**Background**

An integrator of measuring rooms needs a gantry coordinate measuring machine for large castings, dies and aircraft frames. It installs each machine in one customer's hall, on the existing slab. Parts arrive by crane or trolley and stand on their own fixtures on the floor.

**Goals**

- Measuring volume 2000 mm across, 5000 mm along and 1500 mm high, starting no more than 350 mm above the floor.
- Fixtures up to 2.5 m wide pass in from the front.
- Speeds of 500 mm/s on both level axes and 300 mm/s on the upright one.
- Carry 0.5 kg of probe and extensions, turned in 5° steps: ±180° about the vertical, and from -115° to +90° in tilt.
- Length errors can be tested to ISO 10360-2.
- After loss of power the level axes stop within 150 mm from full speed. After loss of power or air the upright axis must not fall.

**Constraints**

- 40 machines a year.
- Site space, including everything that moves: 7.0 m long, 4.0 m wide and 5.5 m high, also during installation.
- Total mass under 5 t. The site crane lifts 2 t.
- The slab is neither flat nor level, and no pit may be dug.
- 18 to 22 °C while measuring, 5 to 35 °C when idle, humidity under 60 %.
- Site air at 0.6 MPa through a 10 mm tube. The motors of the three linear axes run on 48 V from a separate control cabinet.
- Covers and wear items can be reached without taking the machine off its foundations.
- A middle-priced machine: accuracy comes first, but cost decides between solutions that both measure well.

The designer's answer:

## What has to move, and how far

The part may weigh tonnes, so it stays still and the probe travels. With the probe down, the ball works from 293 to 1793 mm above the floor. Stylus, probe, head and ram cap add 307 mm, so the raised ram ends at 2100 mm, level with the carriage's underside. That sets the guide beams' tops at 2040 mm.

The load cases are:

- the bridge accelerating with the carriage at its far end
- the bridge beyond the pillars
- the ram without power or air
- beams that grow over a 30 K swing

## Keeping the moving mass off the floor

| Option | At the brief's limits | Result |
|---|---|---|
| Fixed portal, moving table | a 5 m table sweeps 10 m; the hall gives 7 m | out |
| Portal on travelling legs | two 204 kg legs raise 415 kg to 823 kg; x 0.8 m/s² = 660 N | twice the force for the same acceleration |
| Bridge on raised beams | 415 kg x 0.8 m/s² = 332 N | chosen |
| Granite bridge beam | 55,700 mm² x 2785 mm x 2.7 g/cm³ = 419 kg | outweighs the whole moving bridge |
| Hollow aluminium bridge beam | part of the 415 kg | chosen |
| Y ball screw, 34 mm root, 5.7 m long | 158 rev/min at 80 % of its whirling speed; 105 mm/s at 40 mm lead | too slow |
| Y toothed belt, fixed as a rack | 500 mm/s at 188 rev/min of the pinion | chosen |

Four pillars stand 3100 mm apart across and 4300 mm along. The feet leave 2834 mm between them.

## A slab that isn't level, and beams that grow

Each long beam is a 250 x 300 mm steel tube with a 20 mm wall. Two M36 x 1.5 jacks at each pillar level it, and an M16 screw on a disc spring ties it down. The front seats are fixed and the rear ones slide ±3 mm before the tie screw meets its 22 mm hole. Growth between them is 4300 x 12e-6 x 30 = 1.5 mm.

Even the whole bridge's 4070 N at mid-span bends the tube alone by only FL³/48EI = 0.13 mm. This repeats, so it goes into the error map. Pads run up to 680 mm beyond a pillar. There 4070 x 680 / 4300 = 640 N tries to lift the far end, against 4.5 kN of tube weight.

## Guiding without fighting the beams

Air pads run without contact on every linear axis. Two lift pads and two opposed side pairs follow the right rail. One lift pad floats on the flat left track, with 7 mm of track outside it, so the gap between the beams may change.

The bridge beam is triangular. Pads on its three faces hold the carriage, where a box with opposed pads needs four ground faces. Two pads underneath preload the other six.

The ram is a 90 mm square tube with a 7 mm wall, guided by sixteen pads in two sets. Fully down, it reaches 1540 mm below the lower set. At 1 m/s² sideways it bends about 0.05 mm, so the probe must touch at steady speed.

## One belt, and the yaw it causes

Driving both sides would need a second belt, motor and synchronised axis. I drive only the right side and let the side pads take the yaw.

| Axis | Needed | Continuous / peak | Motor and reduction |
|---|---|---|---|
| Y | 415 kg x 0.8 = 332 N | 450 / 900 N | 1.27 N m, 10:1, 160 mm a turn |
| X | 115 kg x 1 = 115 N | 180 / 360 N | 0.64 N m, 6:1, 120 mm a turn |
| Z | 23 kg x 1 = 23 N, weight balanced | 180 / 360 N | 0.64 N m, 6:1, 120 mm a turn |
| Swivel, tilt | 0.5 kg x 9.81 x 0.14 m = 0.69 N m | 1.4 N m | bought indexing head |

At the Y peak, with the carriage at the left, 900 N x 1.70 m / 0.568 m = 2700 N. Half of it adds to one pad of a pair and half comes off the other. With 1400 N of preload the loaded pad carries 2750 N. Its 170 x 62 mm face carries 2900 N, taking 0.277 N/mm² at the lowest permitted air pressure. The margin is only 5 %, and the opposite pad keeps just 1400 - 1350 = 50 N. X at its own peak takes 360 / 4 = 90 N or more of either, so the amplifiers must not give both peaks at once. If a load test shows that the pads carry less, Y's peak must come down.

If the Y belt is pretensioned to 900 N, its pinion loads the shaft with up to 2700 N. Each of the two 6002 bearings takes about 1350 N of that, and the lower one the first-stage belt's pull as well, against a static rating of 2850 N. The first-stage belt pulls 2.54 N m / 9.55 mm = 266 N at peak, to be confirmed with its supplier.

## A ram that must not drop

A 32 mm air cylinder inside the ram lifts 0.32 MPa x 691 mm² = 221 N of the 226 N that the ram weighs with a full probe load; the motor holds the rest. Two spring-applied brakes, released by air, grip steel strips on the ram: 2 x 1080 N x 0.35 = 756 N before seal friction. A counterweight would add another 23 kg to the carriage.

## Pieces for forty machines a year

| Pieces | Material | Process and what it asks |
|---|---|---|
| Pillars, long beams | S235 | sawn hollow section; welded before guides are ground |
| Rail, track | S235 | bright bar, welded on, then ground |
| Bridge beam, ram | 6063-T6 | extruded; stock on guide faces for grinding |
| Shoulders, carriage body | A356 | sand-cast; 1° draft, machined seats |
| Lift and side pads | S235, nickelled | turned or milled; porous carbon face |
| X and Z pads, drive plates, ram ends | 6061-T6 | milled or turned |
| Shafts, roller axles | 42CrMo4 | turned from quenched and tempered bar |
| Hoods, drive box | ABS | thermoformed; 3° draft, one-sided tool |
| Tower cover, joint straps | 5052-H32 | laser-cut and rolled |
| Duct, bent brackets | S235 | laser-cut and bent |

Long screw rows drift, so the chain angles have 8.5 mm holes for M6 flanged screws. At each end of the bridge beam one dowel sits in a round hole and the other in a slot pointing at it. Two round holes would demand an exact dowel spacing.

Motors, belts, scales, read heads, valves, cylinder, cable chains and probe head are bought.

## Cables, air and the ends of travel

Five sockets and the air inlet sit under a duct on the front right pillar. Lines pass through one cable chain to the bridge, another to the carriage and a third to the ram. Four thermometers watch the beam, bridge and ram temperatures.

A sensor slows Y 120 mm and X 75 mm before the end. A limit sensor trips 4 mm past the stroke, and rubber buffers meet their stops at 10 mm.

## Building it in the hall

1. Anchor the pillars, set the beams on their jacks, level and tie them.
2. Assemble bridge and carriage on a bench, then lower them onto the guides.
3. Fit the Y drive and tower, lower the ram in, then add brakes and cables.
4. Fit covers and head, map the errors and test.

The tower's back comes off alone for the Z drive. The carriage hood slides up the tower.

The tower cover goes on over its posts. In one piece of 2.22 m it would need 6.8 m, so it comes in three lengths. Each of the upper two has a strap glued inside that reaches 20 mm into the length below and keeps the joint flush for the hood to slide over. The ram goes in with its cylinder's rod pushed in, and needs 2645 + 2055 + 76 = 4776 mm.

## Check against the brief

| Target | Verdict |
|---|---|
| 2000 x 5000 x 1500 mm, from 350 mm up | met; starts at 293 mm |
| 2.5 m fixtures | met; 2.83 m between the feet, and up to 1.79 m high where the bridge passes |
| 500 / 500 / 300 mm/s | motors turn at 1875 / 1500 / 900 of about 3000 rev/min; to be tested |
| 0.5 kg, head angles and steps | met by the head's rating, with the load's centre within 0.28 m of the tilt axis |
| ISO 10360-2 | to be tested |
| Stop within 150 mm | Y 102 mm and X 72 mm once the brakes bite; reaction time to be tested |
| Ram held | calculated 756 N against 226 N; to be tested |
| 7.0 x 4.0 x 5.5 m | met in use: 6.19 m with the chain at the rear, 3.47 m wide, 4.56 m high; met during installation, where a length of the tower cover with its strap needs the most: 4.56 + 0.76 = 5.32 m |
| Under 5 t; 2 t crane | met; 4.0 t, heaviest lift 1.3 t |
| Slab, temperature | jacks and sliding seats provided; lifting a beam uses up the tie screws' 14 mm of thread, so their length must be set once the buyer has given the slab's slope; levelling to be proved on site |
| Site air, 48 V | pressure and voltage met, with the air regulated to 0.55 MPa; whether the 10 mm tube feeds all 31 pads must be worked out and tested |
| Service access | met for drives, belts and the ram's pads, since the tower cover comes off upward within 5.32 m and the ram within 4.78 m; the carriage's six pads on the bridge beam's upper faces can be changed only with the carriage off that beam, and the seven on the long beams only with the bridge lifted off them; the pillars are left anchored, and the buyer has yet to say whether that will do |
| Cost | not costed; needs quotes for 40 a year before release |

These weak spots stay open, and the first and the last must change before release:

- The buffers suit 40 mm/s. At full speed the bridge carries 52 J, so they depend on the slowing sensor. Both level axes need shock absorbers that stop them from full speed with the motor still pushing, at a force that the stop blocks and side pads can bear. The stops lie 0.14 m farther out than the belt, so with 900 N from the motor those pads allow a net force of (2 x 1400 N x 0.568 m - 900 N x 0.14 m) / 1.84 m = 800 N. Y then needs at least 52 J / 800 N = 65 mm to stop in, and a longer beam and belt within the 7.0 m.
- The X pinion overhangs its bearings, and so does Z's in the same block. With the belt tightened to 540 N, a peak of 540 N would put 1620 N x 43 / 19 = 3670 N on the 6002 next to it, over its 2850 N static rating. So both amplifiers are limited to 360 N and both belts are tightened to 360 N: 1080 N x 43 / 19 = 2440 N. The first-stage belt adds 18 / 19 of its own pull, which must therefore be set under 410 N x 19 / 18 = 430 N.
- The X rollers hang on 8 mm axles: 1020 N x 17.5 mm / 51 mm³ = 350 MPa at peak. These are of quenched and tempered steel, and still need a fatigue sum with the notch at their collar, then a test.
- Bare steel guides rely on dry air. The hall stays under 60 % humidity, but the air unit has no dryer: the buyer must state the site air's dew point, and a dryer must be added if that is too high.
- The controller must steer the ram round the part.
- The integrator must keep people out of the bridge's path. The machine needs a guard, inside the 7.0 x 4.0 m, that stops it through its safety relay before whoever enters can reach a moving part, which the measured stopping time must still show. The reset button must lie outside this guard.

The model doesn't have these changes yet: it still has only rubber buffers at the ends of X and Y, and the Y beam and belt at their old length, it has no guard, and its reset button is on the duct.

design.py (build123d, millimetres) builds the pieces and their assembly, and ends with product, the parts list, where each made piece names the folder of its shop programs. Its other words: bodies: what moves as one, the first standing still; joins: how the copies of a body hold; joints: a tree, each at 0 in the pose drawn; stops: copies that meet at the end of a range; couples: gears, screws, belts and cables; springs: their two ends; cables: drawn only; order: each copy with the way it comes from, and how far; show: about six seconds of the product at work; beside: lies by the product; slings: cloth or cord fast to two bodies; yearly: how many are made in a year; spec: the ratings, loads, sizes and flows of such a product; drives: what moves each axis; tools: tool points with their payload. Part 1 of 6:

FILE: design.py
"""Gantry coordinate measuring machine with strokes of 2000 x 5000 x 1500, on air bearings and toothed belts."""

import math
from collections import defaultdict
from functools import cache

from build123d import *


UP, DOWN, RIGHT, LEFT, REAR, FRONT = (0, 0, 1), (0, 0, -1), (1, 0, 0), (-1, 0, 0), (0, 1, 0), (0, -1, 0)
SIDES = (-1, 1)

# ---------------------------------------------------------------- standard sizes
PITCH = {3: 0.5, 4: 0.7, 5: 0.8, 6: 1, 8: 1.25, 10: 1.5, 12: 1.75, 16: 2}
CLEAR = {3: 3.4, 4: 4.5, 5: 5.5, 6: 6.6, 8: 9, 10: 11, 12: 13.5, 16: 17.5}
CAP_HEAD = {3: 5.5, 4: 7, 5: 8.5, 6: 10, 8: 13, 10: 16, 12: 18, 16: 24}
BUTTON_HEAD = {3: 5.7, 4: 7.6, 5: 9.5, 6: 10.5, 8: 14}
BUTTON_FLANGE = {6: (13.6, 1.2)}  # ISO 7380-2: diameter, thickness
HEX_KEY = {3: 2.5, 4: 3, 5: 4, 6: 5, 8: 6, 10: 8, 12: 10, 16: 14}
BEARINGS = {"6002": (15, 20.4, 32, 9), "608": (8, 12.5, 22, 7)}  # bore, inner ring, outside, width
CAST_DRAFT, CAST_STOCK, FORM_DRAFT, SHELL = 1, 3, 3, 3

Y_STROKE, X_STROKE, Z_STROKE = (-965, 4035), (-1000, 1000), (-500, 1000)
TRIP, OVERTRAVEL = 4, 10  # past each end of a stroke: the limit sensor opens, and the buffer meets its stop
Y_RANGE, X_RANGE, Z_RANGE = [(low - OVERTRAVEL, high + OVERTRAVEL) for low, high in (Y_STROKE, X_STROKE, Z_STROKE)]
# Short of each end of Y and X a third sensor has the amplifier brake to 40 mm/s: Y needs 58 mm for that and X 42. From 40 mm/s, and Z from full speed, all stop in 3 mm.
Y_SLOW_ZONE, X_SLOW_ZONE = 120, 75
SWIVEL_RANGE, TILT_RANGE, HEAD_STEP = (-180, 180), (-115, 90), 5

# ---------------------------------------------------------------- pillars and supports
PILLAR_X, PILLAR_Y, PILLAR_TOP = 1550, 2150, 1690
PILLAR_W, PILLAR_D, PILLAR_R = 250, 300, 30
PILLAR_WALL, PILLAR_LID = 16, 20
FOOT_W, FOOT_L, FOOT_T, FOOT_R, TRIM_T, WELD_LAND = 266, 480, 40, 40, 3, 8
ANCHOR_X, LEVELLER_X, ANCHOR_Y, ANCHOR_SINK = 85, 35, 200, 18
TRIM_SCREWS, FOOT_DRAINS = [(s * 60, 174) for s in SIDES], [(0, s * 110) for s in SIDES]
SUPPORT_W, SUPPORT_L, SUPPORT_T = 210, 170, 16
SUPPORT_SCREWS = [(a * 82, b * 62) for a in SIDES for b in SIDES]
SUPPORT_BOSS = (180, 60, 24)  # reaches down into the pillar
JACK_X, JACK_D, JACK_PITCH, JACK_L, JACK_FLANGE, JACK_FLANGE_T, JACK_PILOT, JACK_LIFT = 62, 36, 1.5, 42, 46, 16, 12, 2
SEAT_W, SEAT_L, SEAT_T = 246, 180, 12
SEAT_POCKET, SEAT_DEPTH, SEAT_SLIDE, BALL_WASHER_H = 24.5, 4, 6, 8
SUPPORT_SINK, TIE_Y, TIE_HOLE, TIE_SPRING = 10, 55, 22, (16.3, 31.5, 1.75, 2)  # the tie screw's disc spring: bore, outside, thickness, height as fitted

# ---------------------------------------------------------------- long beams; z from their top faces
BEAM_TOP, BEAM_W, BEAM_H, BEAM_R, CAP_T = 2040, 250, 300, 25, 4
BEAM_WALL, BEAM_SKIM = 20, 0.5
LEFT_ENDS, RIGHT_ENDS = (-2760, 2790), (-2986, 2986)
CAP_SCREW_IN, CAP_STRAP_T, CAP_STRAP_H, CAP_STRAP_LEG = 18, 4, 40, 32
RAIL_X, RAIL_W, RAIL_H = 15, 110, 70
TRACK_X, TRACK_W, TRACK_T = 100, 140, 12
HATCH_Y, HATCH_Z, HATCH_L, HATCH_H, HATCH_T, HATCH_PITCH = 70, -215, 210, 120, 1.5, 180
KEY_HOLE = 50  # behind each hatch, for the ratchet on the tie screw
STOP_L, STOP_W, STOP_H, STOP_PITCH, STOP_SINK = 90, 50, 45, 60, 20
BUFFER_D, BUFFER_H = 25, 25
SCALE_T, READER_GAP, SHIM_T, SENSOR_GAP, READER, READER_PITCH = 1, 1, 2, 1.5, (44, 18, 24), 28
Y_SCALE_Z, Y_SCALE_W, Y_SCALE_ENDS = -35, 18, (-2665, 2415)
FLAG_L, FLAG_W, FLAG_T, FLAG_PITCH, FLAG_Y = 240, 20, 6, 180, (-2806, 2830)
SLOW_FLAG_L, SLOW_FLAG_W, SLOW_FLAG_PITCH, Y_SLOW_SENSOR = 150, 12, 110, (-362, -54)
Y_BELT_Z, Y_BELT_W, Y_BELT_T, Y_BELT_BACK, Y_BELT_ENDS = -102.5, 75, 4.5, 2, (-2885, 2885)
Y_CLAMP_L, Y_CLAMP_H, Y_CLAMP_T, Y_CLAMP_GRIP, Y_CLAMP_PITCH = 80, 110, 16, 56, (36, 94)
Y_BELT_PINS, X_BELT_PINS = ((18, -20), (18, 20)), ((8, -6), (8, 6))
Y_PULL_L, Y_PULL_H, Y_PULL_GAP, Y_PULL_PITCH = 25, 80, 14, 50
SHELF_ENDS, SHELF_LEG, SHELF_T, SHELF_SCREW_Z, SHELF_SCREWS = (-2986, 380), 60, 4, -42, 7
TRAY_ENDS, TRAY_LEG, TRAY_T, TRAY_Z, TRAY_SCREW_Z, TRAY_SCREWS = (-2090, 2950), 80, 5, -155, -95, 9
ANGLE_HOLE = 8.5  # takes up the drift of a long row of holes, under a flanged head

# ---------------------------------------------------------------- duct on the near right pillar
DUCT_Z, DUCT_H, DUCT_W, DUCT_T = 710, 960, 260, 1.5
PANEL_T, PANEL_W, PANEL_LEG, DUCT_POST = 3, 252, 104, 105
DUCT_POSTS = [(s * 100, z) for s in SIDES for z in (120, 840)]
DUCT_PORT_X, DUCT_AIR_Y, DUCT_BUNDLE_Y, GROMMET_D = 80, -70, -15, 44
DUCT_SOCKETS = {"Y": (80, -20), "X": (80, 30), "Z": (80, 80), "head": (36, 5), "bus": (34, 55)}
NECKS = {"Motor socket": 25, "Bus socket": 32, "Socket": 20}
DUCT_CLIP_Z, EARTH_AT, BUTTON_D = (285, 540), (105, 190), 22
AIR_UNIT_Z, AIR_UNIT_PITCH, STOP_BOARD_Z, STOP_BUTTON_Z, RESET_BUTTON_Z = 420, 120, 680, 560, 490
RELAY_AT, RELAY, RELAY_PITCH = (-88, 560), (45, 94, 90), 106

# ---------------------------------------------------------------- bridge; y from the beam's ridge, z from the long beams' tops
BRIDGE_Y, BRIDGE_ENDS = -1325, (-1380, 1405)
RIDGE_Z, RIDGE_W, NOSE_Y, SCALE_Y, KEEL_Z = 488, 8, -313, -292, 132
SLOPE_ANGLE = 45
BRIDGE_STOCK, SCALE_LAND_Z = 0.45, 153  # the extrusion comes pressed straight to 0.3; the scale lies on a ground land under the nose
BACK_ANGLE, UNDER_ANGLE, BRIDGE_WALL, BRIDGE_WEB = 75, 20, 14, 8
BRIDGE_LUMPS = [(122, 16, 22), (34, 22, 22), (56, 22, 16)]
BRIDGE_BOLTS = [(-3, 452), (-168, 294), (-266, 180), (-140, 207), (48, 274), (19, 366)]
BRIDGE_DOWELS = [(-16, 435), (-288, 172)]
DOWEL_SLOT = (12, 10.04)  # the upper dowel places a shoulder; the lower one clocks it, in a slot that points at the upper and holds its width to 0.02
BRIDGE_DUCT = (-110, 280)  # the middle void, which carries an air tube
LEDGE_Z, BELT_BED_Z, BELT_BED, FASCIA_Y, FASCIA_END, FASCIA_T = 340, 314, (-214, -180), -232, 354, 4
FASCIA_SCREWS = [(25 + 436 * (k - 2.5), 341) for k in range(6)]
FASCIA_HOLE = 5.1  # takes up the drift of this long row of holes
X_BELT_Y, X_BELT_W, X_BELT_T, X_BELT_BACK, X_BELT_ENDS = -196.5, 25, 2.2, 1, (-1227, 1333)
X_CLAMP_L, X_CLAMP_T, X_CLAMP_GRIP, X_CLAMP_SCREWS, X_CLAMP_SLOT, X_PULL_L, X_PULL_GAP = 82, 14, 22, (31, 48), 14, 24, 8
X_SCALE_W, X_SCALE_ENDS = 18, (-1250, 1230)
EYE_X, EYE_RUN = 1080, 40
DOG_X, DOG_RUN, DOG_L, DOG_W, DOG_H, DOG_PITCH = 1165, 193, 90, 20, 24, 60
X_STOP_RUN, X_BUFFER_LIFT, SLOW_DOG_RUN = 175, 42, 205
X_TRAY_Y, X_TRAY_Z, TRAY_ARM, TRAY_ARM_T, TRAY_ARM_SCREWS = 190, 205, (-8, 238, 175, 228), 8, [(8, 195), (50, 195)]

# ---------------------------------------------------------------- air pads
FILM, PAD_H, CARBON_T, PAD_BORE, PAD_FLOOR, PAD_GROOVE_IN, PORT_Z, TEE_REACH = 0.01, 22.5, 3, 16.25, 10, 6, 11.5, 14
# The air is at 0.55 MPa, and the machine stops under 0.52. There a pad bears 0.277 N a mm2 on its full film: lift 2630 N, side 2900, X 1930 and Z 350.
LIFT_PAD, Z_PAD, SIDE_PAD, X_PAD, PAD_R = 110, 40, (170, 62), (80, 88), 8
SIDE_PAD_RISE = 12.5  # a side pad is so much thicker than the others
# Side pads and X pads oppose each other on rigid seats. Their studs draw them to 1400 N a side pair, and to 1050 N under the beam, where the preload plate gives 0.2 mm.
Z_DISCS = (5, 0.4, 0.9, 140)  # DIN 2093 C 16: discs, thickness, free height, N as fitted
BALL, BALL_Z, CONE_TOP, SPRING_H = 10, 20, 18, 3
KEEPER, KEEPER_T, KEEPER_SLOT, KEEPER_SCREW = (-17, 7, -10, 10), 1, 9, (-13, 0)
STUD_D, STUD_PITCH, STUD_NECK, STUD_THREAD = 12, 1, 7, (27, 62)
SPOT_D, PAD_PIN, SIDE_PAD_PIN, PIN_DEPTH = 26, 28, 20, 8
Y_NUT_LIFT, SIDE_NUT_LIFT, X_NUT_LIFT, Z_NUT_LIFT = 48, 65, 48, 44  # from the guide to the lock nut's seat

# ---------------------------------------------------------------- shoulders; x from the beam's end faces
WALL_T, SKIRT_T, RIB_T = 20, 8, 16
RIGHT_WALL = [(-550, 50), (180, 50), (180, 490), (140, 520), (-10, 504), (-330, 328), (-550, 130)]
RIGHT_FLOOR, RIGHT_FLOOR_Z, RIGHT_RIBS = (-535, 165, 280), (100, 124), [(-430, 210), (-310, 310), (-78, 430), (78, 480)]
RIGHT_LIFT_Y, SIDE_PAD_Y, SIDE_PAD_Z = (-485, 120), (-490, 78), 38
SIDE_LEG, SIDE_FOOT, SIDE_BLOCK_PITCH, SIDE_BLOCK_SINK = (25, 52), (60, 88, 26), (38, 68), 9
Y_BUFFER_Z, TUBE_DROP_Y, FLOOR_CUT_X, LEFT_TUBE_DROP = 109, -230, 38, (-108, -20)
CABLE_DROPS, HARNESS_AT, HARNESS_HOLE = [(36, 146), (38, -120)], (220, 120, 255), 40
LEFT_WALL = [(-395, 22), (72, 22), (72, 500), (-5, 496), (-180, 420), (-320, 275), (-395, 90)]
LEFT_FLOOR, LEFT_FLOOR_Z, LEFT_RIBS, LEFT_LIFT = (-380, 58, 125), (42, 66), [(-205, 370), (-75, 440)], (78, -140)
HOOK_Y, HOOK_W, HOOK_T, HOOK_TOE, HOOK_GAP, HOOK_Z, HOOK_SCREWS = -358, 50, 18, 30, 2, (-22, 110), (54, 92)

# ---------------------------------------------------------------- shoulder hoods: centre and radius of the arc, back, bottom, depth
RIGHT_HOOD, LEFT_HOOD, HOOD_EDGE, HOOD_SET_BACK = ((300, -500), 1066, 190, 8, 303), ((100, 5), 518, 84, 18, 158), 10, 0.4
RIGHT_HOOD_SCREWS, LEFT_HOOD_SCREWS, HOOD_BACK_SCREWS = (100, 120, 139), (103, 146, 168), (150, 430)
RIGHT_SKIRT_SCREWS, LEFT_SKIRT_SCREWS = [(-110, 425), (-355, 250), (-505, 72), (130, 400)], [(-120, 120), (-235, 325)]
RAIL_NOTCH_W, RAIL_NOTCH_Z, CHAIN_NOTCH_X = 124, 126, 272
BOX_Y, BOX_Z, BOX_DEPTH, BOX_R, BOX_POST, BOX_POSTS = (-110, 220), (-205, 120), 188, 24, 180, [(s * 62, 20) for s in SIDES]
READER_ARM, READER_ARM_T, READER_BOSS, Y_READER_Y = (-402, -312, -64, 120), 20, (-373, -341, 56, 116), -334
READER_ARM_SCREWS = [(-357, 68), (-357, 104)]

# ---------------------------------------------------------------- drives
MOTOR, MOTOR_HOLES, MOTOR_PILOT, MOTOR_SHAFT, MOTOR_WEB, SMALL_MOTOR_L, LARGE_MOTOR_L, MOTOR_BRAKE_L = 57, 47.14, 38.1, (8, 25), 8, 100, 135, 35  # NEMA 23
GT_PITCH, GT_W, GT_BACK, GT_GROOVE, RIM_W, RIM_FROM_MOTOR = 3, 15, 1.3, (1.9, 1.2), 17, 13  # 3MGT
MOTOR_TEETH, AXIS_TEETH, Y_TEETH, AXIS_CENTRES, Y_CENTRES = 20, 120, 200, 95.8, 161  # belts 426 and 699 long, with 6.7 and 6.4 teeth in mesh
PINION_TEETH, PINION_D, Y_PINION_TEETH, Y_PINION_D, Y_ROLLER_D = 24, 37.4, 16, 49.1, 60  # T5 and T10
X_ROLLER_GAP, Y_ROLLER_GAP = 1, 2  # the rollers hold the belt's teeth so far off its bed, and never press it there
SEAT_D, SHOULDER_D, HUB_WALL, COLLAR, AXLE_ROOT, AXLE_PRESS, RING_PRESS = 12, 19, 4, 4, 14, 0.04, 0.012
MOTOR_KEY, AXIS_KEY, Y_KEY_SIZES, Y_BOSS = (2, 16), (4, 14), ((4, 25), (5, 40)), (62, 4)
BLOCK_W, BLOCK_ENDS, BLOCK_T, BLOCK_PITCH, BELT_OFF_BLOCK = 110, (-58, 141), 30, 30, 17.5
COVER_D, COVER_T, COVER_CIRCLE = 56, 3, 44
X_DRIVE_X, X_DRIVE_Z = 225, 375
Y_PINION_X, Y_PLATE_T, Y_PLATE_GAP, Y_PLATE_X, Y_PLATE_Y, Y_PLATE_REAR = -93, 15, 85, -45, 95, 200
Y_POSTS, Y_POST_D, HANGER_TOP, HANGER_SCREWS = [(-28, s * 70) for s in SIDES], 20, 112, [(s * 40, z) for s in SIDES for z in (64, 100)]
GUARD_TOP, GUARD_T, GUARD_RIM, GUARD_TAIL, GUARD_SCREWS = -47, 12, 8, (100, 2.5), (-80, 0, 85)

# ---------------------------------------------------------------- carriage
CARRIAGE_L, TUNNEL, CARRIAGE_WALL, JOINT_LIFT, PRELOAD_T = 300, 32, 20, 30, 20
X_PAD_X, UPPER_RUN, LOWER_RUN, BACK_RUN, UNDER_RUN = 113, 90, 401, 80, 210
DECK_Z, LEG_Y, BASE_T = 516, -335, 15
WELL_IN, WELL_OUT, WELL_Z, Z_PAD_Z, Z_PAD_PAIR, Z_PAD_STEP, LEDGE_Y = 146, 182, (72, 580), (100, 552), 23, 70, -262
LAND_X, NUT_LAND_H = 98, 42
PRELOAD_SCREWS = [(s * x, -30) for s in SIDES for x in (108, 135)] + [(x, 424) for x in (-120, -40, 40, 120)]
BASE_SCREWS = [(-110, 5), (0, 5), (110, 5), (-68, -278), (68, -278)]
X_READER_X, X_READER_ARM_Z, Z_READER_Z, Z_SCALE_Y = 190, (118, 168), 420, -33
Z_WINDOW, Z_HOLDER, Z_HOLDER_PITCH, Z_HOLDER_SINK = (54, 24), (82, 24, 8), 70, 2
BRAKE_Z, BRAKE_D, BRAKE_BORE, BRAKE_ROD, BRAKE_L, BRAKE_FLOOR, BRAKE_CIRCLE, BRAKE_CAP_T, BRAKE_CAP_SINK, BRAKE_GAP = 375, 98, 72, 20, 32, 10, 85, 29, 25, 1.5
BRAKE_Y, BRAKE_STRIP_W, BRAKE_STRIP_T, BRAKE_STRIP_ENDS, LINING_D = 33, 18, 0.5, (290, 1840), 17
Z_BUFFERS = [(s * 82, s * 48) for s in SIDES]
RIB_POSTS, RIB_POST_L, HOOD_RIB_T, SIDE_POST = [(-467, 205), (-467, 330)], (25, 155), 10, 40

# ---------------------------------------------------------------- carriage hood, chin and tower
HOOD_X, HOOD_HALF, CHIN_HALF, HOOD_ARC, HOOD_TOP, HOOD_REAR, HOOD_REAR_ANGLE = 65, 242, 233, ((7, 40), 620), 597, 91, 58
SEAM, SEAM_ANGLE, SEAM_GAP, HOOD_RIM, CHIN_Z, CHIN_R, CHIN_LEAN, CHIN_REAR = (-573, 259), 27, 3, (-345, 143), 60, 120, 5, -290
HOOD_NOTCH = [(-325, 134), (-325, 178), (-245, 258), (-245, 300), (-152, 393), (-130, 372), (-4, 498), (16, 498), (44, 395), (190, 395)]
HOOD_SIDE_SCREWS, BAND_SCREW_ANGLE, CHIN_SCREW_Z = [(-143, 523.5), (-437, 260)], 149.5, 195
TOWER_R, TOWER_Y, TOWER_TOP, TOWER_T, TOWER_GAP, TOWER_CAP_T = 130, -420, 2520, 1.5, 3, 3
TOWER_STEPS, TOWER_STEP_Y, TOWER_STEP_ANGLE, TOWER_FLANGE, TOWER_SCREW_PITCH = (572, 465, 392, 296), -300, 35, 24, 16
TOWER_JOINTS, TOWER_SEAM, TOWER_STRAP = (1037, 1777), 0.5, 40  # the cover comes in three lengths, of which the upper two are alike
TOWER_SCREWS, TOWER_CLIP_Z = [650, 997, *[joint + z for joint in TOWER_JOINTS for z in (40, 700)]], (900, 1700)
POST_X, POST_Y, POST_W, POST_L, POST_VOID, POST_PORTS = 105, -240, 30, 80, (20, 46), 32
TOP_PLATE_T, TOP_PLATE_FRONT, Z_BELT_Y, IDLER_Z, TOWER_WAY = 20, -450, -262, 573, (-55, -220)

# ---------------------------------------------------------------- ram and head
RAM_Y, RAM, RAM_Z, RAM_CHAMFER, RAM_CAP, RAM_CAP_T = -385, 90, -940, 2, 94, 35
RAM_L, RAM_WALL, RAM_PORTS, RAM_HEAD_T, RAM_HEAD_W = 2055, 7, 35, 30, 190
Z_SCALE_W, Z_SCALE_ENDS = 10, (330, 1890)
CYLINDER_D, CYLINDER_L, CYLINDER_NOSE, ROD_D, ROD_L, ROD_END = 36, 1610, 30, 12, 1650, 26
HEAD_D, HEAD_L, HEAD_CIRCLE, SWIVEL_D, TILT_DROP, DRUM_W, PROBE_L, STYLUS_L, RUBY_D = 80, 70, 56, 62, 132, 28, 55, 45, 5

# ---------------------------------------------------------------- chains and boards
CHAIN_W, CHAIN_H, CHAIN_WALL, CHAIN_SPARE, Y_CHAIN_X, Y_CHAIN_END, Y_CHAIN_R, X_CHAIN_END, X_CHAIN_R = 50, 30, 1.5, 40, 160, 345, 75, 200, 70
CHAIN_ARM_T, BASE_PORT_D, TOP_PORT_D = 5, 40, 24
Z_CHAIN_W, Z_CHAIN_H, Z_CHAIN_X, Z_CHAIN_FOOT, Z_CHAIN_RISE = 25, 16, (-30, 60), 520, 72
AXIS_BOARD, STOP_BOARD, BOARD_T, BOARD_EDGE, BOARD_LIFT = (90, 60), (130, 100), 1.6, 5, 10
Y_BOARD_AT, Y_MANIFOLD_AT, X_BOARD_AT, Z_BOARD_AT, MANIFOLD_AT, VALVE_AT = (-235, 260), (-195, 150), (205, -120), (-80, -70), (130, 70), (40, -20)
AXIS_PLUGS = {"in": (30, 0), "out": (-30, 0), "reader": (11, 23), "limit 1": (-10, 23), "limit 2": (-18, -23), "guard": (-6, -23), "thermometer": (6, -23), "valve": (17, -23)}
STOP_PLUGS = {"in": (50, 0), "out": (-50, 0), "relay": (-24, -42), "pressure": (4, -42), "reset": (18, -42), "button": (32, -42), "thermometer 1": (-14, 42), "thermometer 2": (2, 42)}
MANIFOLD_L, MANIFOLD_PITCH, VALVE_PITCH, REGULATOR_AT = 110, 98, 40, (-55, -350)

# ---------------------------------------------------------------- the workpiece on its easel
EASEL_AT, EASEL_TURN, EASEL_LEAN, EASEL_W, EASEL_BAR = (-380, -2000), -32, 30, 885, 70
FRAME_D, FRAME_AT, FRAME_T, FIN_TOP = 1000, 620, 40, 2160

# ---------------------------------------------------------------- sizes that follow from those
PILLAR_L = PILLAR_TOP - PILLAR_LID - FOOT_T
BEAM_FACE = BEAM_W / 2
RAIL_MID = PILLAR_X + RAIL_X - BRIDGE_ENDS[1]  # the rail's middle from the right shoulder's wall
INNER_FACE = PILLAR_X - BEAM_FACE + BEAM_SKIM - BRIDGE_ENDS[1]  # the right beam's, likewise
WELL_HALF, WELL_FRONT = WELL_OUT / 2, RAM_Y - WELL_OUT / 2
BASE_TOP = DECK_Z + BASE_T
RAM_TOP = RAM_Z + RAM_L
TOP_PLATE_Z = RAM_TOP + RAM_HEAD_T + Z_RANGE[1] + BUFFER_H
Z_PINION_Z = TOP_PLATE_Z + TOP_PLATE_T - BLOCK_ENDS[0]
POST_H = TOWER_TOP - TOWER_CAP_T - BASE_TOP
POST_BACK = POST_Y + POST_L / 2
POST_WALL, TOWER_BACK = (POST_W - POST_VOID[0]) / 2, POST_BACK + TOWER_T
RAM_HEAD_BACK = Z_BELT_Y - PINION_D / 2 - X_BELT_BACK - 0.05
Y_PLATE_Z = Y_BELT_Z - Y_PLATE_GAP / 2  # top of the lower plate
Y_ROLLERS = [(INNER_FACE - Y_BELT_T - Y_ROLLER_GAP - 0.1 - Y_ROLLER_D / 2 - Y_PINION_X, s * (Y_PINION_D / 2 + Y_BELT_BACK + 0.1 + Y_ROLLER_D / 2)) for s in SIDES]
X_ROLLERS = [(s * (PINION_D + X_BELT_BACK + 0.1), BELT_BED_Z + X_BELT_T + X_ROLLER_GAP + 0.1 + PINION_D / 2 - X_DRIVE_Z) for s in SIDES]
Y_STOPS = [BRIDGE_Y + RIGHT_FLOOR[k] + Y_RANGE[k] + s * (BUFFER_H + STOP_W / 2) for k, s in enumerate(SIDES)]
X_STOPS = [X_RANGE[k] + s * (CARRIAGE_L / 2 + BUFFER_H + STOP_W / 2) for k, s in enumerate(SIDES)]
Y_SENSOR_Y = [FLAG_Y[k] - s * (FLAG_L / 2 + TRIP) - BRIDGE_Y - Y_STROKE[k] for k, s in enumerate(SIDES)]
X_SENSOR_X = DOG_X - DOG_L / 2 - TRIP - X_STROKE[1]
SLOW_FLAG_Y = [BRIDGE_Y + Y_SLOW_SENSOR[0] + end + s * (SLOW_FLAG_L / 2 - Y_SLOW_ZONE) for end, s in zip(Y_STROKE, SIDES)]
SLOW_DOG_X = [X_SENSOR_X + end + s * (DOG_L / 2 - X_SLOW_ZONE) for end, s in zip(X_STROKE, SIDES)]
GROMMETS = {"Duct": (GROMMET_D, PANEL_T), "Shoulder": (HARNESS_HOLE, WALL_T + SKIRT_T), "Base": (BASE_PORT_D, BASE_T), "Top": (TOP_PORT_D, TOP_PLATE_T)}  # hole, wall
CLIPS = {"Duct": (DUCT_PORT_X - PANEL_T, 36, 10), "Tower": (TOWER_WAY[0] + POST_X - POST_W / 2, 18, POST_WALL)}  # reach, hole, stud
Y_CHAIN_FIXED = BRIDGE_Y + Y_CHAIN_END + sum(Y_RANGE) / 2


# ================================================================ features that many pieces share
def sin(angle):
    return math.sin(math.radians(angle))


def cos(angle):
    return math.cos(math.radians(angle))


def tan(angle):
    return math.tan(math.radians(angle))


def spots(way, points):
    """Places on a face that looks toward way: each has its z out of the face."""
    return [Plane(point, z_dir=way).location for point in points]


def level(z, points, way=UP):
    return spots(way, [(x, y, z) for x, y in points])


def side(x, points, way):
    return spots(way, [(x, y, z) for y, z in points])


def lifted(places, height):
    return [place * Pos(0, 0, height) for place in places]


def within(frames, places):
    return [frame * place for frame in (frames if isinstance(frames, list) else [frames]) for place in places]


def circle_of(diameter, count, start=0):
    return [(diameter / 2 * cos(start + 360 * k / count), diameter / 2 * sin(start + 360 * k / count)) for k in range(count)]


def spread(ends, count, margin):
    return [ends[0] + margin + k * (ends[1] - ends[0] - 2 * margin) / (count - 1) for k in range(count)]


def pair(pitch):
    return [s * pitch / 2 for s in SIDES]


def polygon(points, radius=0, plane=Plane.XY):
    """A sketch through these corners, rounded to radius."""
    turn = sum(a[0] * b[1] - a[1] * b[0] for a, b in zip(points, [*points[1:], points[0]]))
    with BuildSketch(plane) as sketch:
        Polygon(*(points if turn > 0 else points[::-1]), align=None)
        if radius:
            fillet(sketch.vertices(), radius)
    return sketch.sketch


def rectangle(x0, x1, y0, y1, radius=0, plane=Plane.XY):
    return polygon([(x0, y0), (x1, y0), (x1, y1), (x0, y1)], radius, plane)


def block(x0, x1, y0, y1, z0, z1, radius=0, mode=Mode.ADD):
    extrude(rectangle(x0, x1, y0, y1, radius, Plane.XY.offset(z0)), z1 - z0, dir=UP, mode=mode)


def across(points, x0, x1, radius=0, mode=Mode.ADD):
    """A section in (y, z), drawn along x."""
    extrude(polygon(points, radius, Plane.YZ.offset(x0)), x1 - x0, dir=RIGHT, mode=mode)


def turned(profile, mode=Mode.ADD):
    """A profile of (diameter, z), revolved about z."""
    revolve(polygon([(d / 2, z) for d, z in profile], plane=Plane.XZ), Axis.Z, mode=mode)


def rod(d, z0, z1, edge=0, mode=Mode.ADD):
    turned([(0, z0), (d - 2 * edge, z0), (d, z0 + edge), (d, z1 - edge), (d - 2 * edge, z1), (0, z1)] if edge else [(0, z0), (d, z0), (d, z1), (0, z1)], mode)


@cache
def cutter(*profile):
    with BuildPart() as tool:
        turned([(0, profile[0][1]), *profile])
    return tool.part


def cut(places, *profile):
    with Locations(*places):
        add(cutter(*profile), mode=Mode.SUBTRACT)


def bore(places, d, depth, above=0):
    """Through holes and flat-bottomed ones; above clears a face that isn't flat."""
    cut(places, (d, above), (d, -depth), (0, -depth))


def drill(places, d, depth):
    cut(places, (d, 0), (d, -depth), (0, -depth - d / 2 / tan(59)))


def tap(places, d, depth, above=0):
    """Blind threads, with three pitches of core hole under them."""
    core = d - PITCH[d]
    floor = -depth - 3 * PITCH[d]
    cut(places, (d, above), (d, -depth), (core, -depth), (core, floor), (0, floor - core / 2 / tan(59)))


def sink(places, d, depth):
    """Countersunk holes for ISO 10642 screws."""
    cut(places, (2.24 * d, 0), (CLEAR[d], (CLEAR[d] - 2.24 * d) / 2), (CLEAR[d], -depth), (0, -depth))


def counterbore(places, d, sunk, depth):
    wide = CAP_HEAD[d] + (1 if d < 8 else 2)
    cut(places, (wide, 0), (wide, -sunk), (CLEAR[d], -sunk), (CLEAR[d], -depth), (0, -depth))


def slots(points, length, width, z0, z1, turn=0):
    with BuildSketch(Plane.XY.offset(z0)) as sketch:
        with Locations(*points):
            SlotOverall(length, width, rotation=turn)
    extrude(sketch.sketch, z1 - z0, dir=UP, mode=Mode.SUBTRACT)


def hexagon(flats, z0, z1, mode=Mode.ADD):
    extrude(polygon(circle_of(flats / cos(30), 6), plane=Plane.XY.offset(z0)), z1 - z0, dir=UP, mode=mode)


def tube_section(width, height, wall, radius, plane=Plane.XY):
    with BuildSketch(plane) as sketch:
        RectangleRounded(width, height, radius)
        RectangleRounded(width - 2 * wall, height - 2 * wall, radius - wall, mode=Mode.SUBTRACT)
    return sketch.sketch


def folded(line, thickness, radius, plane):
    """The section of bent sheet: line runs along its outside and turns left at each square corner."""
    ways = [(Vector(b) - Vector(a)).normalized() for a, b in zip(line, line[1:])]
    inward = [Vector(-way.Y, way.X) * thickness for way in ways]
    inside = [Vector(p) + shift for p, shift in zip(line, [inward[0], *(a + b for a, b in zip(inward, inward[1:])), inward[-1]])]
    with BuildSketch(plane) as sketch:
        with BuildLine():
            FilletPolyline(*line, radius=radius + thickness)
            FilletPolyline(*inside, radius=radius)
            Line(line[0], inside[0])
            Line(line[-1], inside[-1])
        make_face()
    return sketch.sketch


def band(a, b, centres, thickness):
    """An endless belt round two wheels of radii a (at the origin) and b (centres along y)."""
    with BuildSketch() as sketch:
        for grow, mode in ((thickness, Mode.ADD), (0.02, Mode.SUBTRACT)):
            lean = math.degrees(math.asin((a - b) / centres))
            p, q = [(r + grow) * cos(lean) for r in (a, b)], [at + (r + grow) * sin(lean) for r, at in ((a, 0), (b, centres))]
            with BuildLine():
                ThreePointArc((-p[0], q[0]), (0, -a - grow), (p[0], q[0]))
                Line((p[0], q[0]), (p[1], q[1]))
                ThreePointArc((p[1], q[1]), (0, centres + b + grow), (-p[1], q[1]))
                Line((-p[1], q[1]), (-p[0], q[0]))
            make_face(mode=mode)
    return sketch.sketch


# The three guide faces of the bridge beam. Each has x along the beam, y across it and z outward.
SLOPE = Plane((0, 0, RIDGE_Z), x_dir=LEFT, z_dir=(0, -sin(SLOPE_ANGLE), cos(SLOPE_ANGLE)))
BACK = Plane((0, RIDGE_W, RIDGE_Z), x_dir=RIGHT, z_dir=(0, sin(BACK_ANGLE), cos(BACK_ANGLE)))
UNDER = Plane((0, SCALE_Y, KEEL_Z), x_dir=LEFT, z_dir=(0, sin(UNDER_ANGLE), -cos(UNDER_ANGLE)))


def on(face, points, lift=0):
    """Places on a guide face, at (x along the bridge, run across the face), with their own x across the face."""
    return [Plane(face.origin + Vector(x, 0, 0) + face.y_dir * run + face.z_dir * lift, x_dir=face.y_dir, z_dir=face.z_dir).location for x, run in points]


def off(face, run, lift=0):
    """(y, z) of a point that stands lift off a guide face."""
    return tuple(face.origin + face.y_dir * run + face.z_dir * lift)[1:]


def meet(a, b):
    """(y, z) where two planes that run along x meet."""
    p, q = a.z_dir, b.z_dir
    u, v, cross = p.dot(a.origin), q.dot(b.origin), p.Y * q.Z - p.Z * q.Y
    return (u * q.Z - v * p.Z) / cross, (v * p.Y - u * q.Y) / cross


def corners(planes):
    return [meet(a, b) for a, b in zip(planes, [*planes[1:], planes[0]])]


def at_y(y):
    return Plane((0, y, 0), z_dir=REAR)


def at_z(z):
    return Plane.XY.offset(z)


# ================================================================ standard parts
@cache
def make_cap_screw(d, length):
    head = CAP_HEAD[d]
    with BuildPart() as screw:
        turned([(0, -length), (d - 0.6, -length), (d, 0.3 - length), (d, 0), (head, 0), (head, 0.9 * d), (head - 0.2 * d, d), (0, d)])
        hexagon(HEX_KEY[d], 0.45 * d, d, Mode.SUBTRACT)
    return screw.part


@cache
def make_button_screw(d, length):
    head, high = BUTTON_HEAD[d], 0.55 * d
    with BuildPart() as screw:
        turned([(0, -length), (d - 0.6, -length), (d, 0.3 - length), (d, 0), (head, 0), (head, 0.15 * high), (0.8 * head, 0.65 * high), (0.8 * d, high), (0, high)])
        hexagon(0.62 * d, 0.1 * d, high, Mode.SUBTRACT)
    return screw.part


@cache
def make_flanged_screw(d, length):
    flange, thickness = BUTTON_FLANGE[d]
    with BuildPart() as screw:
        add(make_button_screw(d, length))
        turned([(d, 0), (flange, 0), (flange, thickness), (d, thickness)])
    return screw.part


@cache
def make_sunk_screw(d, length):
    with BuildPart() as screw:
        turned([(0, -length), (d - 0.6, -length), (d, 0.3 - length), (d, -0.62 * d), (2.24 * d, 0), (0, 0)])
        hexagon(0.62 * d, -0.4 * d, 0, Mode.SUBTRACT)
    return screw.part


@cache
def make_set_screw(d, length):
    with BuildPart() as screw:
        turned([(0, -length), (d - 0.7, -length), (d, 0.35 - length), (d, 0), (0, 0)])
        hexagon(d / 2, -0.39 * length, 0, Mode.SUBTRACT)
    return screw.part


@cache
def make_nut(d, flats, height):
    with BuildPart() as nut:
        hexagon(flats, 0, height)
        turned([(d, 0), (flats, 0), (1.16 * flats, 0.06 * flats), (1.16 * flats, height - 0.06 * flats), (flats, height), (d, height)], Mode.INTERSECT)
    return nut.part


@cache
def make_ring(inside, outside, height):
    with BuildPart() as ring:
        turned([(inside, 0), (outside, 0), (outside, height), (inside, height)])
    return ring.part


def make_inner_ring(kind):
    hole, ring, _, width = BEARINGS[kind]
    return make_ring(hole, ring, width)


@cache
def make_outer_ring(kind):
    _, ring, outside, width = BEARINGS[kind]
    with BuildPart() as outer:
        turned([(ring + 0.1, 0.3), (outside - 4, 0.3), (outside - 4, 0), (outside, 0), (outside, width), (outside - 4, width), (outside - 4, width - 0.3), (ring + 0.1, width - 0.3)])
    return outer.part


@cache
def make_dowel(d, length):
    with BuildPart() as dowel:
        rod(d, 0, length, 0.1 * d)
    return dowel.part


@cache
def make_spring_pin(d, length):
    """ISO 8752, as it sits in its hole: free, it is a tenth larger."""
    with BuildPart() as pin:
        rod(d + 0.04, 0, length, 0.1 * d)
        rod(0.6 * d, 0, length, mode=Mode.SUBTRACT)
        block(0, d, -0.03 * d, 0.03 * d, 0, length, mode=Mode.SUBTRACT)
    return pin.part


@cache
def make_key(size, length):
    """DIN 6885 A, lying on z = 0 along x."""
    with BuildPart() as key:
        with BuildSketch():
            SlotOverall(length, size)
        extrude(amount=size)
    return key.part


@cache
def make_e_clip():
    with BuildPart() as clip:
        turned([(6, 0), (12, 0), (12, 0.7), (6, 0.7)])
        extrude(polygon([(0, 0), (7, -3.4), (7, 3.4)]), 0.7, mode=Mode.SUBTRACT)
    return clip.part


@cache
def make_o_ring(inside, cord):
    with BuildPart() as ring:
        Torus((inside + cord) / 2, cord / 2)
    return ring.part


@cache
def make_spacer(d, length):
    """Hexagon spacer with a stud below and a thread above."""
    with BuildPart() as spacer:
        hexagon(1.5 * d + 1, 0, length)
        rod(d, -2 * d, 0)
        bore(level(length, [(0, 0)]), d, min(3 * d, length - 2))
    return spacer.part


@cache
def make_buffer():
    with BuildPart() as buffer:
        turned([(0, -10), (6, -10), (6, 0), (BUFFER_D, 0), (BUFFER_D, BUFFER_H - 4), (BUFFER_D - 6, BUFFER_H), (0, BUFFER_H)])
    return buffer.part


@cache
def make_strip(length, width, thickness):
    """Along x, lying on z = 0."""
    with BuildPart() as strip:
        block(0, length, -width / 2, width / 2, 0, thickness)
    return strip.part


@cache
def make_open_belt(length, width, thickness, grip, pins, d):
    """Punched at each end for its clamp's pins."""
    with BuildPart() as belt:
        add(make_strip(length, width, thickness))
        bore(level(thickness, [(end, y) for x, y in pins for end in (grip - x, length - grip + x)]), d + 0.2, thickness)
    return belt.part


READER_SCREWS = [(x, 0) for x in pair(READER_PITCH)]


@cache
def make_reader():
    """Optical read head: its back on z = 0, looking down."""
    length, width, depth = READER
    with BuildPart() as reader:
        block(-length / 2, length / 2, -width / 2, width / 2, -depth, 0, 2)
        bore(level(0, READER_SCREWS), 3, 9)
    return reader.part


@cache
def make_reader_shim():
    """Laminated: it comes 1 mm too thick, and leaves are peeled off until the read head's gap is right."""
    with BuildPart() as shim:
        block(*pair(READER[0]), *pair(READER[1]), 0, SHIM_T, 2)
        bore(level(SHIM_T, READER_SCREWS), CLEAR[3], SHIM_T)
    return shim.part


@cache
def make_barrel_sensor():
    """M8 x 1 sensor with its sensing face on z = 0."""
    with BuildPart() as sensor:
        turned([(0, 0), (8, 0), (8, 48), (5, 48), (5, 53), (0, 53)])
    return sensor.part


@cache
def make_flat_sensor():
    with BuildPart() as sensor:
        block(-20, 20, -6, 6, 0, 8, 1)
        bore(level(8, [(x, 0) for x in pair(20)]), CLEAR[3], 8)
    return sensor.part


@cache
def make_thermometer():
    with BuildPart() as sensor:
        rod(6, -8, 0)
        hexagon(10, 0, 6)
        rod(5, 6, 12)
    return sensor.part


# ================================================================ pillars
ANCHORS = level(FOOT_T, [(a * ANCHOR_X, b * ANCHOR_Y) for a in SIDES for b in SIDES])
LEVELLERS = level(FOOT_T, [(a * LEVELLER_X, b * ANCHOR_Y) for a in SIDES for b in SIDES])
TOES = [Rot(0, 0, turn) for turn in (0, 180)]


@cache
def make_foot():
    with BuildPart() as foot:
        block(-FOOT_W / 2, FOOT_W / 2, -FOOT_L / 2, FOOT_L / 2, 0, FOOT_T, FOOT_R)
        counterbore(ANCHORS, 16, ANCHOR_SINK, FOOT_T)
        bore(LEVELLERS, 16, FOOT_T)
        bore(level(FOOT_T, FOOT_DRAINS), 7, FOOT_T)
        tap(within(TOES, level(FOOT_T, TRIM_SCREWS)), 3, 7)
    return foot.part


@cache
def make_foot_trim():
    with BuildPart() as trim:
        block(-FOOT_W / 2, FOOT_W / 2, 0, FOOT_L / 2, 0, TRIM_T, FOOT_R)
        block(-FOOT_W, FOOT_W, 0, PILLAR_D / 2 + WELD_LAND, 0, TRIM_T, mode=Mode.SUBTRACT)
        sink(level(TRIM_T, TRIM_SCREWS), 3, TRIM_T)
    return trim.part


@cache
def make_pillar():
    with BuildPart() as pillar:
        extrude(tube_section(PILLAR_W, PILLAR_D, PILLAR_WALL, PILLAR_R), PILLAR_L)
    return pillar.part


@cache
def make_duct_pillar():
    with BuildPart() as pillar:
        add(make_pillar())
        for d, points in PANEL_SCREWS.items():
            bore(side(PILLAR_W / 2, [(y, DUCT_Z - FOOT_T + z) for y, z in points], RIGHT), d, PILLAR_WALL)
    return pillar.part


@cache
def make_pillar_lid():
    with BuildPart() as lid:
        block(-PILLAR_W / 2, PILLAR_W / 2, -PILLAR_D / 2, PILLAR_D / 2, 0, PILLAR_LID, PILLAR_R)
        bore(level(PILLAR_LID, SUPPORT_SCREWS), 10, PILLAR_LID)
        block(*pair(SUPPORT_BOSS[0] + 6), *pair(SUPPORT_BOSS[1] + 6), 0, PILLAR_LID, 12, Mode.SUBTRACT)
    return lid.part


JACKS = [(x, 0) for x in pair(2 * JACK_X)]
JACK_LOCKS = [place for s in SIDES for place in side(s * SUPPORT_W / 2, [(0, SUPPORT_T / 2)], (s, 0, 0))]
JACK_WALL = SUPPORT_W / 2 - JACK_X - JACK_D / 2


@cache
def make_support_plate():
    """A set screw from each side locks a jack. Its own screws lie flush, so that a spanner passes over them."""
    with BuildPart() as plate:
        block(-SUPPORT_W / 2, SUPPORT_W / 2, -SUPPORT_L / 2, SUPPORT_L / 2, 0, SUPPORT_T, 15)
        block(*pair(SUPPORT_BOSS[0]), *pair(SUPPORT_BOSS[1]), -SUPPORT_BOSS[2], 0, 15)
        counterbore(level(SUPPORT_T, SUPPORT_SCREWS), 10, SUPPORT_SINK, SUPPORT_T)
        bore(level(SUPPORT_T, [(0, TIE_Y)]), 16, SUPPORT_T)
        bore(level(SUPPORT_T, JACKS), JACK_D, SUPPORT_T + SUPPORT_BOSS[2])
        bore(JACK_LOCKS, 6, JACK_WALL + 1)
    return plate.part


JACK_Z = PILLAR_TOP + SUPPORT_T + JACK_LIFT
SEAT_Z = BEAM_TOP - BEAM_H - SEAT_T


@cache
def make_jack():
    """Levelling screw; its pilot centres a hardened ball washer."""
    top = JACK_FLANGE_T + BALL_WASHER_H - 1.5
    with BuildPart() as jack:
        turned([(0, -JACK_L), (JACK_D - 2, -JACK_L), (JACK_D, 1 - JACK_L), (JACK_D, -4), (JACK_D - 2.4, -4), (JACK_D - 2.4, 0), (JACK_PILOT, 0), (JACK_PILOT, top - 0.5), (JACK_PILOT - 1, top), (0, top)])
        hexagon(JACK_FLANGE, 0, JACK_FLANGE_T)
    return jack.part


@cache
def make_fixed_seat():
    """The ball washers lie in round pockets: the beam's fixed point."""
    with BuildPart() as seat:
        block(-SEAT_W / 2, SEAT_W / 2, -SEAT_L / 2, SEAT_L / 2, 0, SEAT_T, 6)
        bore(level(0, JACKS, DOWN), SEAT_POCKET, SEAT_DEPTH)
        bore(level(SEAT_T, [(0, TIE_Y)]), TIE_HOLE, SEAT_T)
    return seat.part


@cache
def make_sliding_seat():
    """The ball washers lie in greased slots along the beam, which is free to expand."""
    with BuildPart() as seat:
        block(-SEAT_W / 2, SEAT_W / 2, -SEAT_L / 2, SEAT_L / 2, 0, SEAT_T, 6)
        slots(JACKS, SEAT_POCKET + 2 * SEAT_SLIDE, SEAT_POCKET, 0, SEAT_DEPTH, 90)
        bore(level(SEAT_T, [(0, TIE_Y)]), TIE_HOLE, SEAT_T)
    return seat.part


@cache
def make_tie_spring():
    """It holds the beam down on its jacks and lets it grow; if the beam tries to lift, it goes flat and the screw holds."""
    inside, outside, thickness, height = TIE_SPRING
    with BuildPart() as disc:
        turned([(inside, height - thickness), (outside, 0), (outside, thickness), (inside, height)])
    return disc.part


# ================================================================ long beams
def cap_screws(ends, skim=0):
    return [place for x, s in zip((skim - BEAM_FACE, BEAM_FACE), SIDES) for place in side(x, [(ends[0] + CAP_SCREW_IN, -BEAM_H / 2), (ends[1] - CAP_SCREW_IN, -BEAM_H / 2)], (s, 0, 0))]


def hatches(s):
    return [Plane((s * BEAM_FACE, b * PILLAR_Y + HATCH_Y, HATCH_Z), x_dir=REAR, z_dir=(s, 0, 0)).location for b in SIDES]


def inner_face(y, z, turn=1):
    """A place on the right beam's inner face, with its x toward the rear, or the front if turn is -1."""
    return Plane((BEAM_SKIM - BEAM_FACE, y, z), x_dir=(0, turn, 0), z_dir=LEFT).location


HATCH_SCREWS = level(0, [(x, 0) for x in pair(HATCH_PITCH)])
FLAGS = [inner_face(y, Y_SCALE_Z) for y in FLAG_Y]
FLAG_SCREWS = level(0, [(x, 0) for x in pair(FLAG_PITCH)])
SLOW_FLAGS = [inner_face(y, Y_SLOW_SENSOR[1]) for y in SLOW_FLAG_Y]
SLOW_FLAG_SCREWS = level(0, [(x, 0) for x in pair(SLOW_FLAG_PITCH)])
TIES = [(0, b * PILLAR_Y + TIE_Y) for b in SIDES]
Y_CLAMPS = [inner_face(Y_BELT_ENDS[k] - s * Y_CLAMP_GRIP, Y_BELT_Z, s) for k, s in enumerate(SIDES)]
Y_CLAMP_SCREWS = [(Y_CLAMP_L / 2 + x, y) for x in pair(Y_CLAMP_PITCH[0]) for y in pair(Y_CLAMP_PITCH[1])]
Y_PULLS = [clamp * Pos(Y_CLAMP_L + Y_PULL_GAP, 0, 0) for clamp in Y_CLAMPS]
Y_PULL_SCREWS = [(Y_PULL_L / 2, y) for y in pair(Y_PULL_PITCH)]
SHELF_FIXINGS = [(y, SHELF_SCREW_Z) for y in spread(SHELF_ENDS, SHELF_SCREWS, 60)]
TRAY_FIXINGS = [(y, TRAY_SCREW_Z) for y in spread(TRAY_ENDS, TRAY_SCREWS, 60)]
BEAM_THERMOMETERS = side(BEAM_FACE, [(y, -190) for y in (-1700, 300)], RIGHT)
STOP_SCREWS = [(x, 0) for x in pair(STOP_PITCH)]


@cache
def long_beam(ends, outward):
    with BuildPart() as beam:
        extrude(tube_section(BEAM_W, BEAM_H, BEAM_WALL, BEAM_R, Plane((0, ends[0], -BEAM_H / 2), x_dir=RIGHT, z_dir=REAR)), ends[1] - ends[0])
        bore(cap_screws(ends), CLEAR[4], BEAM_WALL)
        bore(hatches(outward), KEY_HOLE, BEAM_WALL)
        bore(level(-BEAM_H, TIES, DOWN), TIE_HOLE, BEAM_WALL)
        tap(within(hatches(outward), HATCH_SCREWS), 4, 10)
    return beam.part


def make_left_beam():
    return long_beam(LEFT_ENDS, -1)

@cache
def make_right_beam():
    with BuildPart() as beam:
        add(long_beam(RIGHT_ENDS, 1))
        split(bisect_by=Plane.YZ.offset(BEAM_SKIM - BEAM_FACE))
        tap(within(FLAGS, FLAG_SCREWS) + within(SLOW_FLAGS, SLOW_FLAG_SCREWS), 4, 9)
        tap(within(Y_CLAMPS, level(0, Y_CLAMP_SCREWS)) + within(Y_PULLS, level(0, Y_PULL_SCREWS)), 6, 12)
        tap(side(BEAM_FACE, SHELF_FIXINGS + TRAY_FIXINGS, RIGHT) + BEAM_THERMOMETERS, 6, 14)
    return beam.part


@cache
def make_rail():
    with BuildPart() as rail:
        block(-RAIL_W / 2, RAIL_W / 2, *RIGHT_ENDS, 0, RAIL_H)
        tap(within([Pos(0, y, RAIL_H) for y in Y_STOPS], level(0, STOP_SCREWS)), 8, 18)
    return rail.part


@cache
def make_track():
    with BuildPart() as track:
        block(-TRACK_W / 2, TRACK_W / 2, *LEFT_ENDS, 0, TRACK_T)
    return track.part


@cache
def make_left_cap():
    with BuildPart() as cap:
        block(-BEAM_FACE, BEAM_FACE, -BEAM_H, 0, 0, CAP_T, BEAM_R)
    return cap.part


@cache
def make_right_cap():
    """Its gable covers the end of the rail."""
    with BuildPart() as cap:
        add(make_left_cap())
        gable = [(-BEAM_FACE, -40), (BEAM_FACE, -40), (BEAM_FACE, 0), (RAIL_X + RAIL_W / 2, RAIL_H), (RAIL_X - RAIL_W / 2, RAIL_H), (RAIL_X - RAIL_W / 2 - 25, 12), (-BEAM_FACE, 0)]
        extrude(polygon(gable), CAP_T)
    return cap.part


STRAP_HALF = BEAM_FACE - BEAM_WALL - 0.5


@cache
def make_cap_strap():
    with BuildPart() as strap:
        line = [(-STRAP_HALF, CAP_STRAP_LEG), (-STRAP_HALF, 0), (STRAP_HALF, 0), (STRAP_HALF, CAP_STRAP_LEG)]
        extrude(folded(line, CAP_STRAP_T, CAP_STRAP_T, Plane.XZ), CAP_STRAP_H / 2, both=True)
        bore([place for s in SIDES for place in side(s * STRAP_HALF, [(0, CAP_SCREW_IN)], (s, 0, 0))], 4, CAP_STRAP_T)
    return strap.part


@cache
def make_hatch():
    with BuildPart() as hatch:
        block(-HATCH_L / 2, HATCH_L / 2, -HATCH_H / 2, HATCH_H / 2, 0, HATCH_T, 5)
        bore(lifted(HATCH_SCREWS, HATCH_T), CLEAR[4], HATCH_T)
    return hatch.part


@cache
def make_stop_block():
    with BuildPart() as stop:
        block(-STOP_L / 2, STOP_L / 2, -STOP_W / 2, STOP_W / 2, 0, STOP_H, 4)
        counterbore(level(STOP_H, STOP_SCREWS), 8, STOP_SINK, STOP_H)
    return stop.part


@cache
def flag(length, width, pitch):
    with BuildPart() as bar:
        block(*pair(length), *pair(width), 0, FLAG_T)
        sink(level(FLAG_T, [(x, 0) for x in pair(pitch)]), 4, FLAG_T)
    return bar.part


def make_limit_flag():
    return flag(FLAG_L, FLAG_W, FLAG_PITCH)


def make_slow_flag():
    return flag(SLOW_FLAG_L, SLOW_FLAG_W, SLOW_FLAG_PITCH)


@cache
def make_y_belt_clamp():
    """Pinned to the belt's end, it slides on its slots while the belt is drawn tight, and is then screwed down on it, 0.6 into its back."""
    with BuildPart() as clamp:
        block(0, Y_CLAMP_L, -Y_CLAMP_H / 2, Y_CLAMP_H / 2, 0, Y_CLAMP_T, 3)
        block(-10, Y_CLAMP_GRIP + 7, -Y_BELT_W / 2 - 0.5, Y_BELT_W / 2 + 0.5, -1, Y_BELT_T - 0.6, 6, Mode.SUBTRACT)
        slots(Y_CLAMP_SCREWS, 16, CLEAR[6], 0, Y_CLAMP_T)
        slots(Y_CLAMP_SCREWS, 21, 11.6, Y_CLAMP_T - 6, Y_CLAMP_T)
        bore(level(Y_CLAMP_T, Y_BELT_PINS), 6, Y_CLAMP_T)
        tap(side(Y_CLAMP_L, [(0, 10)], RIGHT), 6, 14)
    return clamp.part


@cache
def make_y_tension_block():
    with BuildPart() as pull:
        block(0, Y_PULL_L, -Y_PULL_H / 2, Y_PULL_H / 2, 0, Y_CLAMP_T, 3)
        counterbore(level(Y_CLAMP_T, Y_PULL_SCREWS), 6, 6, Y_CLAMP_T)
        bore(side(Y_PULL_L, [(0, 10)], RIGHT), CLEAR[6], Y_PULL_L)
    return pull.part


@cache
def make_chain_shelf():
    """Carries the upper run of the long chain."""
    with BuildPart() as shelf:
        block(0, SHELF_LEG, *SHELF_ENDS, -SHELF_T, 0)
        block(0, SHELF_T, *SHELF_ENDS, -SHELF_LEG, 0)
        bore(side(SHELF_T, SHELF_FIXINGS, RIGHT), ANGLE_HOLE, SHELF_T)
    return shelf.part


CHAIN_SCREWS = [(x, 15) for x in pair(24)]


@cache
def make_chain_tray():
    with BuildPart() as tray:
        block(0, TRAY_LEG, *TRAY_ENDS, TRAY_Z, TRAY_Z + TRAY_T)
        block(0, TRAY_T, *TRAY_ENDS, TRAY_Z, TRAY_Z + TRAY_LEG)
        bore(side(TRAY_T, TRAY_FIXINGS, RIGHT), ANGLE_HOLE, TRAY_T)
        bore(level(TRAY_Z + TRAY_T, [(Y_CHAIN_X - BEAM_FACE + x, Y_CHAIN_FIXED - y) for x, y in CHAIN_SCREWS]), 5, TRAY_T)
    return tray.part


@cache
def make_chain(width, height, radius, fixed_run, moving_run, link):
    """Cable chain: its bend about the origin, its runs toward -x, the fixed one at -y; a tab at each end takes two screws."""
    inner, outer, wall = radius - height / 2, radius + height / 2, CHAIN_WALL
    with BuildSketch() as cheek:
        with BuildLine():
            Polyline((0, -inner), (-fixed_run, -inner), (-fixed_run, -outer), (0, -outer))
            ThreePointArc((0, -outer), (outer, 0), (0, outer))
            Polyline((0, outer), (-moving_run, outer), (-moving_run, inner), (0, inner))
            ThreePointArc((0, inner), (inner, 0), (0, -inner))
        make_face()
    with BuildSketch() as bars:
        runs = [(-x, s) for s, run in zip(SIDES, (fixed_run, moving_run)) for x in range(link // 2, int(run) - link // 2, link)]
        with Locations(*[(x, s * r) for x, s in runs for r in (inner + wall / 2, outer - wall / 2)]):
            Rectangle(link / 2, wall)
        with Locations(*[Rot(0, 0, turn) * Pos(r, 0) for turn in (-67.5, -22.5, 22.5, 67.5) for r in (inner + wall / 2, outer - wall / 2 - 0.5)]):
            Rectangle(wall, link / 5)
    with BuildPart() as chain:
        for z in (-width / 2, width / 2 - wall):
            extrude(Pos(0, 0, z) * cheek.sketch, wall, dir=UP)
        for s, run in zip(SIDES, (fixed_run, moving_run)):
            block(-run - 30, 5 - run, *sorted((s * outer, s * (outer - 3))), -width / 2, width / 2)
            bore(spots((0, s, 0), [(-run - y, s * outer, x * width / CHAIN_W) for x, y in CHAIN_SCREWS]), CLEAR[5 if width == CHAIN_W else 3], 3)
        extrude(Pos(0, 0, -width / 2) * bars.sketch, width, dir=UP)
    return chain.part


# ================================================================ duct; x from the pillar's face, z from its own bottom
def board_corners(size):
    return [(a * (size[0] / 2 - BOARD_EDGE), b * (size[1] / 2 - BOARD_EDGE)) for a in SIDES for b in SIDES]


def panel_face(y, z):
    return Plane((PANEL_T, y, z), x_dir=REAR, z_dir=RIGHT).location


AIR_UNIT_SCREWS = [(x, 45) for x in pair(AIR_UNIT_PITCH)]
RELAY_SCREWS = [(0, y) for y in pair(RELAY_PITCH)]
DUCT_CLIPS = [(DUCT_BUNDLE_Y, z) for z in DUCT_CLIP_Z]
PANEL_SCREWS = {4: [(y, AIR_UNIT_Z + z) for y, z in AIR_UNIT_SCREWS] + [(RELAY_AT[0], RELAY_AT[1] + z) for _, z in RELAY_SCREWS],
                5: [*DUCT_POSTS, *DUCT_CLIPS, EARTH_AT]}  # all go through into the pillar
DUCT_PORTS = {kind: level(0, [DUCT_SOCKETS[name] for name in names], DOWN) for kind, names in zip(NECKS, ("YXZ", ["bus"], ["head"]))}
AIR_PORT = level(0, [(DUCT_PORT_X, DUCT_AIR_Y)], DOWN)
DUCT_OUTLET = level(DUCT_H, [(Y_CHAIN_X - PILLAR_W / 2, 0)])
BUTTONS = spots(REAR, [(DUCT_PORT_X, DUCT_W / 2, z) for z in (STOP_BUTTON_Z, RESET_BUTTON_Z)])
